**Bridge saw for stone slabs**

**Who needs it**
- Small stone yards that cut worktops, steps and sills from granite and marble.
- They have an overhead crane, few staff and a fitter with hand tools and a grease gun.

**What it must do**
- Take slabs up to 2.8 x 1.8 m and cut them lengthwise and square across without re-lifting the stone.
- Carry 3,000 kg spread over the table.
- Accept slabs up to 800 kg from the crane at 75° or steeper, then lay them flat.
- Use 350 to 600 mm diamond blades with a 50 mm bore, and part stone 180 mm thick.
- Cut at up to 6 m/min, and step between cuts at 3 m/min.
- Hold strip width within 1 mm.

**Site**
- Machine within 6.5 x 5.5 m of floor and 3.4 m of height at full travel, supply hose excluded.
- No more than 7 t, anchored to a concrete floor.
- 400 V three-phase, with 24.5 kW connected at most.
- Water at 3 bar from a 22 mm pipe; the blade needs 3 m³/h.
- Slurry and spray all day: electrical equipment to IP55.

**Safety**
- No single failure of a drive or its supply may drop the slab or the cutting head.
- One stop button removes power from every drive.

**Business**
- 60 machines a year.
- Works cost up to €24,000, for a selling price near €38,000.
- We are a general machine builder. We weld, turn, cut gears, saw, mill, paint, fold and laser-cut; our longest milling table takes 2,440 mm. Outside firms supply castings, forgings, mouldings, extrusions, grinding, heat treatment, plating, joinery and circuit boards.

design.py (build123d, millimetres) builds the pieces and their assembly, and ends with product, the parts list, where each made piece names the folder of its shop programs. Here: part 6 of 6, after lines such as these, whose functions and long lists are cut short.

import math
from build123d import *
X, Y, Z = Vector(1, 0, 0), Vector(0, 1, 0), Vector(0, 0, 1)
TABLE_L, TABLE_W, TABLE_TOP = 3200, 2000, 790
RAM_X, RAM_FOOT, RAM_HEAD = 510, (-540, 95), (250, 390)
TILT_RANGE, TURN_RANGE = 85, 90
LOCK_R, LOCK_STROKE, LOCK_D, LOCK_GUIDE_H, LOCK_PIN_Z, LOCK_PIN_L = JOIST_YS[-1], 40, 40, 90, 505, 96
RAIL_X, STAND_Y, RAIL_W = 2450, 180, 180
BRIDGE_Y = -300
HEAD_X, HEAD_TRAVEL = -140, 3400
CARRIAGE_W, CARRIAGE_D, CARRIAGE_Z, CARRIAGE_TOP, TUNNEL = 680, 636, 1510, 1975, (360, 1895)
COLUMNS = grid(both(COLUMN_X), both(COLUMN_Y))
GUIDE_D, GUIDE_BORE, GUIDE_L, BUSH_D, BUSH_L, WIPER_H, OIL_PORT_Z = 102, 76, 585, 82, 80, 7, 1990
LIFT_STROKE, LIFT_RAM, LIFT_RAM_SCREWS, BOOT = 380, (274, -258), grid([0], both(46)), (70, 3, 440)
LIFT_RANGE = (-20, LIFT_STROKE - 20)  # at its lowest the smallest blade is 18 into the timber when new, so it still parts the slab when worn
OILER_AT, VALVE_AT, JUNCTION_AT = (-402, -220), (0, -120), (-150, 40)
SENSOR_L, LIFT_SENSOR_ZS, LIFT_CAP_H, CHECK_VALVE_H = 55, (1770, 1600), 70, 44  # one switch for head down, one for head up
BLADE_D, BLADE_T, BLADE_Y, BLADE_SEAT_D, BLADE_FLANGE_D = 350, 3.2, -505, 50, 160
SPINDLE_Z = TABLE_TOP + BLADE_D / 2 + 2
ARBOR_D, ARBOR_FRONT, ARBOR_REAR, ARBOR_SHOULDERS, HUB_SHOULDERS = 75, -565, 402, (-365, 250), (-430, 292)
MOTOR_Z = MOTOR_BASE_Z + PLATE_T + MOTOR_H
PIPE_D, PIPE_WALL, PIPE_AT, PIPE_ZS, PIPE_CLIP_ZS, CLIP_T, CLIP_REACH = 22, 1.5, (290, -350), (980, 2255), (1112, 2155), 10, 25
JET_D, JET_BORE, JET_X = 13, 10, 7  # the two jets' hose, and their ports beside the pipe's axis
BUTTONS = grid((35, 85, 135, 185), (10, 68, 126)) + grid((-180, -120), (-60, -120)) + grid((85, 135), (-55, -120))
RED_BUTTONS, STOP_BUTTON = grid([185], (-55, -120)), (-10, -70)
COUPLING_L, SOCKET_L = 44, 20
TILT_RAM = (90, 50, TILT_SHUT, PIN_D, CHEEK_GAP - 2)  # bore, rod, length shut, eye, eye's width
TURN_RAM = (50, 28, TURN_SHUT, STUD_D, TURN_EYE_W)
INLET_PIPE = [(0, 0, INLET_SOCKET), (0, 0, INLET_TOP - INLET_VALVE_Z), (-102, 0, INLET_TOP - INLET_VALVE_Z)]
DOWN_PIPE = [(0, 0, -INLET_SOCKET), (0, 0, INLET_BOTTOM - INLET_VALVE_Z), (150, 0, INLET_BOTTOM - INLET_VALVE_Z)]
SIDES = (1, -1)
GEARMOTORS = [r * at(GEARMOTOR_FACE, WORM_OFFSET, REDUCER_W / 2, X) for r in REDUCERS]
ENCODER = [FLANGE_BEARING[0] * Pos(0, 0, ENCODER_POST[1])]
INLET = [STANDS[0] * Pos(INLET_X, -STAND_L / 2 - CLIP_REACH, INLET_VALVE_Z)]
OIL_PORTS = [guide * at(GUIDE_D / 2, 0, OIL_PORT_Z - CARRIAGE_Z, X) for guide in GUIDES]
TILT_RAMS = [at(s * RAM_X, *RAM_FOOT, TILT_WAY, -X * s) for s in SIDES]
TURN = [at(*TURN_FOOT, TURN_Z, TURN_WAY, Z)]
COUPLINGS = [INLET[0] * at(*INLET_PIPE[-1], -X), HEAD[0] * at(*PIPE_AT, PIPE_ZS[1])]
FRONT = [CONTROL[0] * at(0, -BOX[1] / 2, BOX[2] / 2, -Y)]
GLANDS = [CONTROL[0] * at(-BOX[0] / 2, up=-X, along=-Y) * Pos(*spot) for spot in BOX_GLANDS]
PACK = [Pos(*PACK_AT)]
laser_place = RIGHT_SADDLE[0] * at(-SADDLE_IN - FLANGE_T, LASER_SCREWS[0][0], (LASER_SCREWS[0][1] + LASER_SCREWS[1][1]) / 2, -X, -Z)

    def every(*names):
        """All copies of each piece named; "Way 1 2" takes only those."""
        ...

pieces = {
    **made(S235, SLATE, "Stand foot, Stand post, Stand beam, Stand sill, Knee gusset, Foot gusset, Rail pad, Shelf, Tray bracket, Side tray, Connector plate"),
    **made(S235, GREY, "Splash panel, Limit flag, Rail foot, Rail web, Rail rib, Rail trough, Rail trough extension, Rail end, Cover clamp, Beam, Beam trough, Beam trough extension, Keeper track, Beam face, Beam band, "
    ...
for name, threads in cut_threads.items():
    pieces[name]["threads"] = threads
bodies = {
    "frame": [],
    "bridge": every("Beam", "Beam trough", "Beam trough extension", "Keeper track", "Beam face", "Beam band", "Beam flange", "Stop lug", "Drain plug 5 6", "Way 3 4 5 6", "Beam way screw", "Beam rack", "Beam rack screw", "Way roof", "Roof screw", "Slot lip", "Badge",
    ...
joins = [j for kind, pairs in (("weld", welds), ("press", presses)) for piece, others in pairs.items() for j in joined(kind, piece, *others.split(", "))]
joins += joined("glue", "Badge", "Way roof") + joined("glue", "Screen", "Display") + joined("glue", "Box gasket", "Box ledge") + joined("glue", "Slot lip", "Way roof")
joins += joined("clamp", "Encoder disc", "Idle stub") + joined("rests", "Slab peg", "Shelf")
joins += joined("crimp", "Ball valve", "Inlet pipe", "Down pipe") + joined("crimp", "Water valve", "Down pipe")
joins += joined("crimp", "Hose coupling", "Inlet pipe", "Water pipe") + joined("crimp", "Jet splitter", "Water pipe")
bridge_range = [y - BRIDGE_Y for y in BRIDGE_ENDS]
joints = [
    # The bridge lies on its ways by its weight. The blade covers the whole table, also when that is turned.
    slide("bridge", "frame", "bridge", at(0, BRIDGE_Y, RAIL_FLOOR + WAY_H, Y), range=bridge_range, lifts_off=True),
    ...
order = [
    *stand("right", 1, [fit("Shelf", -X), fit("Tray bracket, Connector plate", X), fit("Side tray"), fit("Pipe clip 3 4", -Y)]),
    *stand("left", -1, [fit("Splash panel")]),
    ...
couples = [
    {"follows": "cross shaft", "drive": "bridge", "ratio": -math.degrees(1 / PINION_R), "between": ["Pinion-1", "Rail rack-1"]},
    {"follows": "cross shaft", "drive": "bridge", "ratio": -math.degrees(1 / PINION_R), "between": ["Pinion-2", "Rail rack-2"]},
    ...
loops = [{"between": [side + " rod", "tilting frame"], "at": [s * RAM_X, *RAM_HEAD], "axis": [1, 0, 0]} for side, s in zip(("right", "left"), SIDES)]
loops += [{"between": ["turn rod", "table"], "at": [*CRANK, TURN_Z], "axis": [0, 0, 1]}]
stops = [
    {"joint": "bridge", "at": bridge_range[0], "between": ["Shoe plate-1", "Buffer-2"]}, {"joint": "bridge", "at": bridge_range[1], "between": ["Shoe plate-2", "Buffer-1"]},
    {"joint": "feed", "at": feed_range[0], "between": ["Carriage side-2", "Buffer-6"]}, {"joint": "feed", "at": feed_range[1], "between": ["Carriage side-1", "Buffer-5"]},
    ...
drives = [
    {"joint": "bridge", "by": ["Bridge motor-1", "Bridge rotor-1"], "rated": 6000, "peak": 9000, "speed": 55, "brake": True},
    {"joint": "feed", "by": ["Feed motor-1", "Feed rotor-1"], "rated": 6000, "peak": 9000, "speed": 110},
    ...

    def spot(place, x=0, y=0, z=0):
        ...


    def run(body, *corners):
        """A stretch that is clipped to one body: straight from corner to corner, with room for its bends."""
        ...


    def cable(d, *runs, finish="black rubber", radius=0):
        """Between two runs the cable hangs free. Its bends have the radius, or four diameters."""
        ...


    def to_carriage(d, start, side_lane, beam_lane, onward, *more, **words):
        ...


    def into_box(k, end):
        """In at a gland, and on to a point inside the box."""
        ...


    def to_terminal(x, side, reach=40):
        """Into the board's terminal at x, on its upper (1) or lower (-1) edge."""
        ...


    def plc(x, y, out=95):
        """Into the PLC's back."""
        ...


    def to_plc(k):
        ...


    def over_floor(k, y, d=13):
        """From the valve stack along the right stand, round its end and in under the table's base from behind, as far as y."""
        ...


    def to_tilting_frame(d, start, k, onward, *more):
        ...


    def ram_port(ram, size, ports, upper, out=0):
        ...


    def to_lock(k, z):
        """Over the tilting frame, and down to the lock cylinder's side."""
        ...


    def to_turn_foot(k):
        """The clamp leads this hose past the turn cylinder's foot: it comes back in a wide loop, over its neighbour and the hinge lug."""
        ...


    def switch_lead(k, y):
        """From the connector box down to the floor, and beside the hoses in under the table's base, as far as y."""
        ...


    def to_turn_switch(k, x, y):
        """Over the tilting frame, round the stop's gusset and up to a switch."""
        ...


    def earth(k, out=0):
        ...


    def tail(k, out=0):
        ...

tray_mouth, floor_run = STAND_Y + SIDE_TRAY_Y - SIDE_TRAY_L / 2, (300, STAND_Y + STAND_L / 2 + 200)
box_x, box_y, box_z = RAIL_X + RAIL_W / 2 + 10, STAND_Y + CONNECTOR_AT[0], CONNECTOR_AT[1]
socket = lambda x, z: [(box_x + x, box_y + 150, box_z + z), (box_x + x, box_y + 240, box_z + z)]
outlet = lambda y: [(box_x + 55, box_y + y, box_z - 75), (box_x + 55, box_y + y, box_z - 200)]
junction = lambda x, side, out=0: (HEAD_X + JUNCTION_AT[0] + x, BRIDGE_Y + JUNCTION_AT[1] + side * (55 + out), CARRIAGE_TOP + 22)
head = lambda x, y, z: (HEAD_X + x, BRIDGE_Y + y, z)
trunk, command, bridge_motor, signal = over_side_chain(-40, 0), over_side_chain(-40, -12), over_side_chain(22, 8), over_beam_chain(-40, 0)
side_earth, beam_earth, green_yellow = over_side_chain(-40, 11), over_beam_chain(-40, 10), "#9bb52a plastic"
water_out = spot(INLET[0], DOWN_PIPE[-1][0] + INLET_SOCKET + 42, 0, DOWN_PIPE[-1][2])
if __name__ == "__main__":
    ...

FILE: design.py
    # Rails, all from the cabinet through the connector box on the right stand:
    #   400 V 3~, 63 A: star-delta starter -> blade motor, 35 A, 7 x 6 mm2, and its brake through a rectifier on U1 and V1 in the motor's terminal box; inverter -> feed motor, 2.7 A, 4 x 1.5 mm2; inverter and brake relay -> bridge motor, 1.6 A, and its brake, 7 x 1.5 mm2;
    #     contactor -> pump motor, 4.9 A, 4 x 1.5 mm2. Each motor has its overload breaker there, and the contactors hold themselves, so nothing restarts when the supply returns.
    #   24 V DC, 10 A: trunk, 25 x 0.75 mm2 -> board (4 A fuse) -> PLC and panel buttons; PLC inputs <- encoder, two switches each for bridge, feed and lift; PLC output -> laser;
    #     PLC outputs -> board's eight fused drivers -> trunk -> seven hydraulic valve coils and the water valve, 0.33 A each.
    #   Command cable, 14 x 0.25 mm2, screened, PLC <-> connector box: outputs -> relays of blade starter and pump contactor, and each inverter's enable; an RS-485 pair -> direction and speed
    #     of both inverters (the bridge's works the brake relay); inputs <- the breakers' and inverters' fault chain, and the table's four switches (locked, 0 degrees, 90 degrees, down); common.
    #   Interlocks: the table tilts only locked at 0 degrees, with the head up and the bridge on its rear switch. It unlocks and turns only when down, with the head up.
    #     Bridge, feed, lowering and blade run only with the table down and locked.
    #   Earth, 6 mm2: a core to each motor, and a lead from stud to stud on the right stand, the bridge, the carriage, the head and the motor's base, since oiled ways and paint don't conduct.
    #   The stop button's first contact feeds the board's valve rail; its second runs down the trunk to the safety relay, which drops the starter, both inverters and the pump.
    cables = [
        to_carriage(19, socket(45, 20), (-21, 0), (-22, 0), [head(-130, 0, 0), head(-130, 493, 2420)], run("head", head(-200, 400, 2640), head(-215, 330, 2640), head(-215, 330, MOTOR_Z), head(-215, HUB_SHOULDERS[1] - 90, MOTOR_Z))),
        to_carriage(10, socket(85, -30), (22, -8), (22, 0), [head(330, 0, 0), head(440, 400, 2200), head(440, 330, 2050), head(425, 242, 2000), spot(GEARMOTORS[1], 100, 45, 105)]),
        cable(12, run("frame", *socket(85, 20), (bridge_motor[0][0][0], tray_mouth - 90, bridge_motor[0][0][2]), *bridge_motor[0]),
              run("bridge", *bridge_motor[1][:2], (2705, -140, 1745), spot(GEARMOTORS[0], 105, 24, 60))),
        cable(14, run("frame", *socket(18, 20), (trunk[0][0][0], tray_mouth - 90, trunk[0][0][2]), *trunk[0]), run("bridge", *trunk[1][:2], (2600, -115, 1826), *into_box(0, to_terminal(-70, -1)))),
        cable(8, run("frame", *socket(18, -20), (command[0][0][0], tray_mouth - 90, command[0][0][2]), *command[0]),
              run("bridge", command[1][0], (command[1][1][0], -95, command[1][1][2]), (command[1][1][0], -95, spot(GLANDS[6])[2]), *to_plc(6))),
        cable(8, run("bridge", *to_plc(1)[::-1], (2490, -100, 1880), *signal[0]),
              run("carriage", *signal[1], head(-180, 475, 2212), head(-180, 460, 2100), head(-252, 360, 2010), head(-252, 170, 2000), junction(-40, 1, 45), junction(-40, 1))),
        cable(7, run("bridge", spot(ENCODER[0], 0, 40, 23), spot(ENCODER[0], 0, 228, 23), (-RAIL_X, 10, 1785), (-2280, 10, 1785), (-2230, BRIDGE_Y + 155, 1740), (2230, BRIDGE_Y + 155, 1740),
                     (2280, 10, 1785), (2470, 10, 1785), *to_plc(2))),
        cable(5, run("bridge", spot(laser_place, -12, 0, 23), spot(laser_place, -88, 0, 23), (2368, -790, 1783), (2368, -200, 1783), *to_plc(4))),
        cable(5, run("bridge", tail(0), tail(0, 205), (2572, -700, 1738), (2572, -230, 1738), (2572, -200, 1850), *to_plc(5))),
        cable(5, run("bridge", tail(1), tail(1, 260), (2540, -60, 1800), *to_plc(3))),
        cable(5, run("carriage", tail(2), tail(2, 35), head(350, -280, 1800), head(352, -200, 1900), head(355, -160, 2000), head(300, -160, 1985), head(-100, -160, 1985), junction(50, -1, 60), junction(50, -1))),
        cable(5, run("carriage", tail(3), tail(3, 35), head(-350, -280, 1800), head(-352, -200, 1900), head(-355, -120, 1940), head(-355, -120, 2000), junction(-50, -1, 60), junction(-50, -1))),
        cable(5, run("carriage", tail(4), tail(4, 35), head(356, -290, 1840), head(360, -210, 1905), head(362, -172, 2005), head(300, -172, 1985), head(-125, -172, 1985), junction(25, -1, 60), junction(25, -1))),
        cable(5, run("carriage", tail(5), tail(5, 35), head(364, -290, 1680), head(368, -215, 1905), head(369, -184, 2010), head(300, -184, 1999), head(-150, -184, 1999), junction(0, -1, 60), junction(0, -1))),
        cable(10, run("frame", *outlet(110), spot(PACK[0], 115, 245, 900), spot(PACK[0], 125, 175, 760), spot(PACK[0], 125, 175, 638))),
        cable(10, run("frame", *outlet(-110), spot(PACK[0], -40, -173, 800), spot(PACK[0], -40, -173, 653))),
        cable(6, run("frame", *outlet(-60), (2590, -1500, 900), (2590, -1700, 520), spot(INLET[0], 170, 0, -500), spot(INLET[0], 170, 0, DOWN_PIPE[-1][2] + 77))),
        # the table's switches: locked, at 0 degrees, at 90 degrees, and down
        to_tilting_frame(5, lambda y: switch_lead(0, y), 4, to_lock(4, -75)),
        to_tilting_frame(5, lambda y: switch_lead(1, y), 5, to_turn_switch(5, 530, 140)),
        to_tilting_frame(5, lambda y: switch_lead(2, y), 6, to_turn_switch(6, 515, 275)),
        cable(5, run("frame", *switch_lead(3, tail(6)[1]), tail(6, 90), tail(6))),
        # earth leads
        cable(5, run("frame", earth(0), earth(0, 150), *outlet(-135)[::-1]), finish=green_yellow),
        cable(5, run("frame", earth(0), earth(0, 120), (2690, box_y - 205, 1115), (2690, box_y + 200, 1115), (side_earth[0][0][0], tray_mouth - 90, side_earth[0][0][2]), *side_earth[0]),
              run("bridge", side_earth[1][0], (side_earth[1][1][0], -70, side_earth[1][1][2]), earth(1, 70), earth(1)), finish=green_yellow),
        cable(5, run("bridge", earth(1), earth(1, 60), (2585, -60, 1895), *beam_earth[0]),
              run("carriage", *beam_earth[1], head(-200, 475, 2222), head(-200, 450, 2100), head(-320, 340, 1990), head(-335, 150, 1980), earth(2, 40), earth(2)), finish=green_yellow),
        cable(5, run("carriage", earth(2), earth(2, 110)), run("head", head(-440, 200, 2350), head(-330, 290, 2420), earth(3, 70), earth(3)), finish=green_yellow),
        cable(5, run("head", earth(3), earth(3, 50), earth(4, 50), earth(4)), finish=green_yellow),
        # inside the control box: the trunk's valve cores, the PLC's outputs, its supply and its sensors' supply, the stop button, and each button
        *(cable(6, run("bridge", spot(GLANDS[0], z=-15), spot(GLANDS[0], z=-60), *to_terminal(x, -1, reach))) for x, reach in ((-30, 55), (30, 70))),
        *(cable(d, run("bridge", *plc(u, 20, 90)[::-1], *to_terminal(x, 1, 50))) for d, u, x in ((8, 0, -30), (5, -30, -68), (5, 30, 35))),
        *(cable(4, run("bridge", spot(FRONT[0], *STOP_BUTTON, -42), spot(FRONT[0], *STOP_BUTTON, -80), *end)) for end in (to_terminal(68, -1, 35), [spot(GLANDS[0], z=-60), spot(GLANDS[0], z=-15)])),
        *(cable(3, run("bridge", spot(FRONT[0], u, v, -42), spot(FRONT[0], u, v, -75), *plc(70 - 6 * k, -40, 75))) for k, (u, v) in enumerate(BUTTONS + RED_BUTTONS)),
        # hydraulic hoses: the lift's oil and pilot, tilt, turn and lock
        *(to_carriage(13, [spot(PACK[0], 70, y, 510), spot(PACK[0], 200, y, 510), spot(PACK[0], 200, y, 1100)], (38, up), (38, up),
                      [head(x, 0, 0), head(x, 400, 2225), head(x, reach, 2225), head(x, reach, 2005), head(VALVE_AT[0] + 55, reach, 2005)]) for y, up, x, reach in ((-60, 8, 300, -105), (-90, -8, 320, -135))),
        *(cable(10, run("carriage", head(s * 22, VALVE_AT[1] + v, CARRIAGE_TOP + 40), head(s * 22, VALVE_AT[1] + v, 2170), head(s * (LIFT_RAM[0] + x), VALVE_AT[1] + v - 30, 2170),
                        head(s * (LIFT_RAM[0] + x), LIFT_RAM[1], 2170), head(s * (LIFT_RAM[0] + x), LIFT_RAM[1], CARRIAGE_TOP + LIFT_CAP_H + CHECK_VALVE_H))) for s in SIDES for v, x in ((18, 14), (-18, -14))),
        *(cable(13, run("frame", *over_floor(4 + 2 * k + upper, y), (s * 300, y, 6.5)),
                run(side + " barrel", *([spot(ram, 128, 25, 190)] * upper), ram_port(ram, TILT_RAM, X, upper, 58), ram_port(ram, TILT_RAM, X, upper)))
          for k, (side, s, ram) in enumerate(zip(("right", "left"), SIDES, TILT_RAMS)) for upper in (0, 1) for y in [RAM_FOOT[0] - s * (20 * upper - 10)]),
        *(to_tilting_frame(13, lambda y: over_floor(3 - k, y), k, onward, run("turn barrel", ram_port(TURN[0], TURN_RAM, -Y, 1 - k, 110), ram_port(TURN[0], TURN_RAM, -Y, 1 - k)))
          for k, onward in enumerate(([], to_turn_foot(1)))),
        *(to_tilting_frame(10, lambda y: over_floor(3 - k, y, 10), k, to_lock(k, z)) for k, z in ((2, -105), (3, -35))),
        # oil tubes from the hand pump to the four column guides
        *(cable(4, run("carriage", head(OILER_AT[0] + 25, OILER_AT[1], 2000 + 8 * k), head(-345, OILER_AT[1], 2000 + 8 * k), head(-335, 5 * k - 192, 1990), head(x, 5 * k - 192, OIL_PORT_Z), head(x, y, OIL_PORT_Z), spot(port, z=14)),
                finish="clear") for k, (port, (_, y), x) in enumerate(zip(OIL_PORTS, COLUMNS, (-70, 64, 76, 70)))),
        # water: the supply hose, the hose to the head, and a jet on each side of the blade; the outer one goes round the rim of the largest blade
        cable(24, run("frame", spot(COUPLINGS[0], z=COUPLING_L - SOCKET_L), spot(COUPLINGS[0], z=85), (2305, -2020, 700), (2245, -2085, 300), (2300, -2160, 12), (2150, -2400, 12), (1870, -2100, 12),
                      (1900, -1630, 12), (1925, -1330, 12), (1770, -1030, 12), (1520, -825, 12), (1245, -705, 12)), finish="#f2681c plastic", radius=900),
        to_carriage(22, [water_out, (water_out[0] + 110, *water_out[1:]), (water_out[0] + 90, -1800, 900), (2760, -1000, 1250)], (2, 0), (2, 0), [head(255, 0, 0), head(255, 330, 2250), head(255, 100, 2250)],
                    run("head", head(PIPE_AT[0], -170, 2440), head(PIPE_AT[0], -170, 2545), head(*PIPE_AT, 2545), spot(COUPLINGS[1], z=COUPLING_L - SOCKET_L))),
        *(cable(JET_D, run("head", head(port, PIPE_AT[1], PIPE_ZS[0] - SOCKET_L), head(port, PIPE_AT[1], 915), head(335 + 10 * s, BLADE_Y + 90, 915), head(335 + 10 * s, BLADE_Y - 30 * s, 915),
                           head(150, BLADE_Y - 14 * s, 885)), finish="#4a4fa8 plastic")
          for s in SIDES for port in [PIPE_AT[0] + JET_X * s]),
    ]

    show = [
        {"move": {"feed": -500, "blade": 1080}, "seconds": 0.6, "steady": True}, {"move": {"feed": 1500, "blade": 3240}, "seconds": 1.4, "steady": True},
        {"move": {"lift": LIFT_RANGE[1]}, "seconds": 0.4}, {"move": {"bridge": bridge_range[1], "feed": 0}, "seconds": 0.8}, {"move": {"lock": -LOCK_STROKE}, "seconds": 0.1},
        {"move": {"turn": TURN_RANGE}, "seconds": 0.7}, {"move": {"turn": 0}, "seconds": 0.6}, {"move": {"lock": 0}, "seconds": 0.1},
        {"move": {"tilt": TILT_RANGE}, "seconds": 0.9}, {"move": {"tilt": 0}, "seconds": 0.7}, {"move": {"bridge": 0}, "seconds": 0.5}, {"move": {"lift": 0}, "seconds": 0.3},
    ]

    # The dog bar and the beam's face are drilled through the bushes of one full-length template, set from their middles.
    # The dowel holes are drilled and reamed through flange and saddle at the trial assembly, once the bridge is square; each pair is marked, and stays together.
    tolerances = {"together": [["Beam flange", "Saddle inner"]]}

    product = {
        "name": "Julun four-column bridge stone saw", "yearly": 60, "pieces": pieces, "bodies": bodies, "joins": joins, "joints": joints, "couples": couples, "loops": loops, "stops": stops,
        "bends": [[lip, other] for lip in every("Slot lip") for other in every("Shaft hanger", "Feed shaft")], "drives": drives, "cables": cables, "order": order, "show": show,
        "tools": [{"on": "Inner flange-1", "at": [HEAD_X, BRIDGE_Y + BLADE_Y, SPINDLE_Z], "payload_kg": 12}, {"on": "Slat-12", "at": [0, 0, TABLE_TOP], "payload_kg": 3000}],
        "carries": [{"on": every("Slat"), "newtons": 29430}],
        "tolerances": tolerances,
        # The floor anchors belong to the building.
        "stands": False, "mounted": every("Stand foot", "Base foot", "Tank"),
        "spec": {"grams": 6200000, "volts": 400, "watts": 24500, "ip": 55,
                 "flows": [{"of": "water", "bar": 3, "in": list(spot(INLET[0], INLET_PIPE[-1][0] + 10, 0, INLET_PIPE[-1][2])), "out": [water_out[0] - 10, *water_out[1:]], "bore": 15}]},
    }
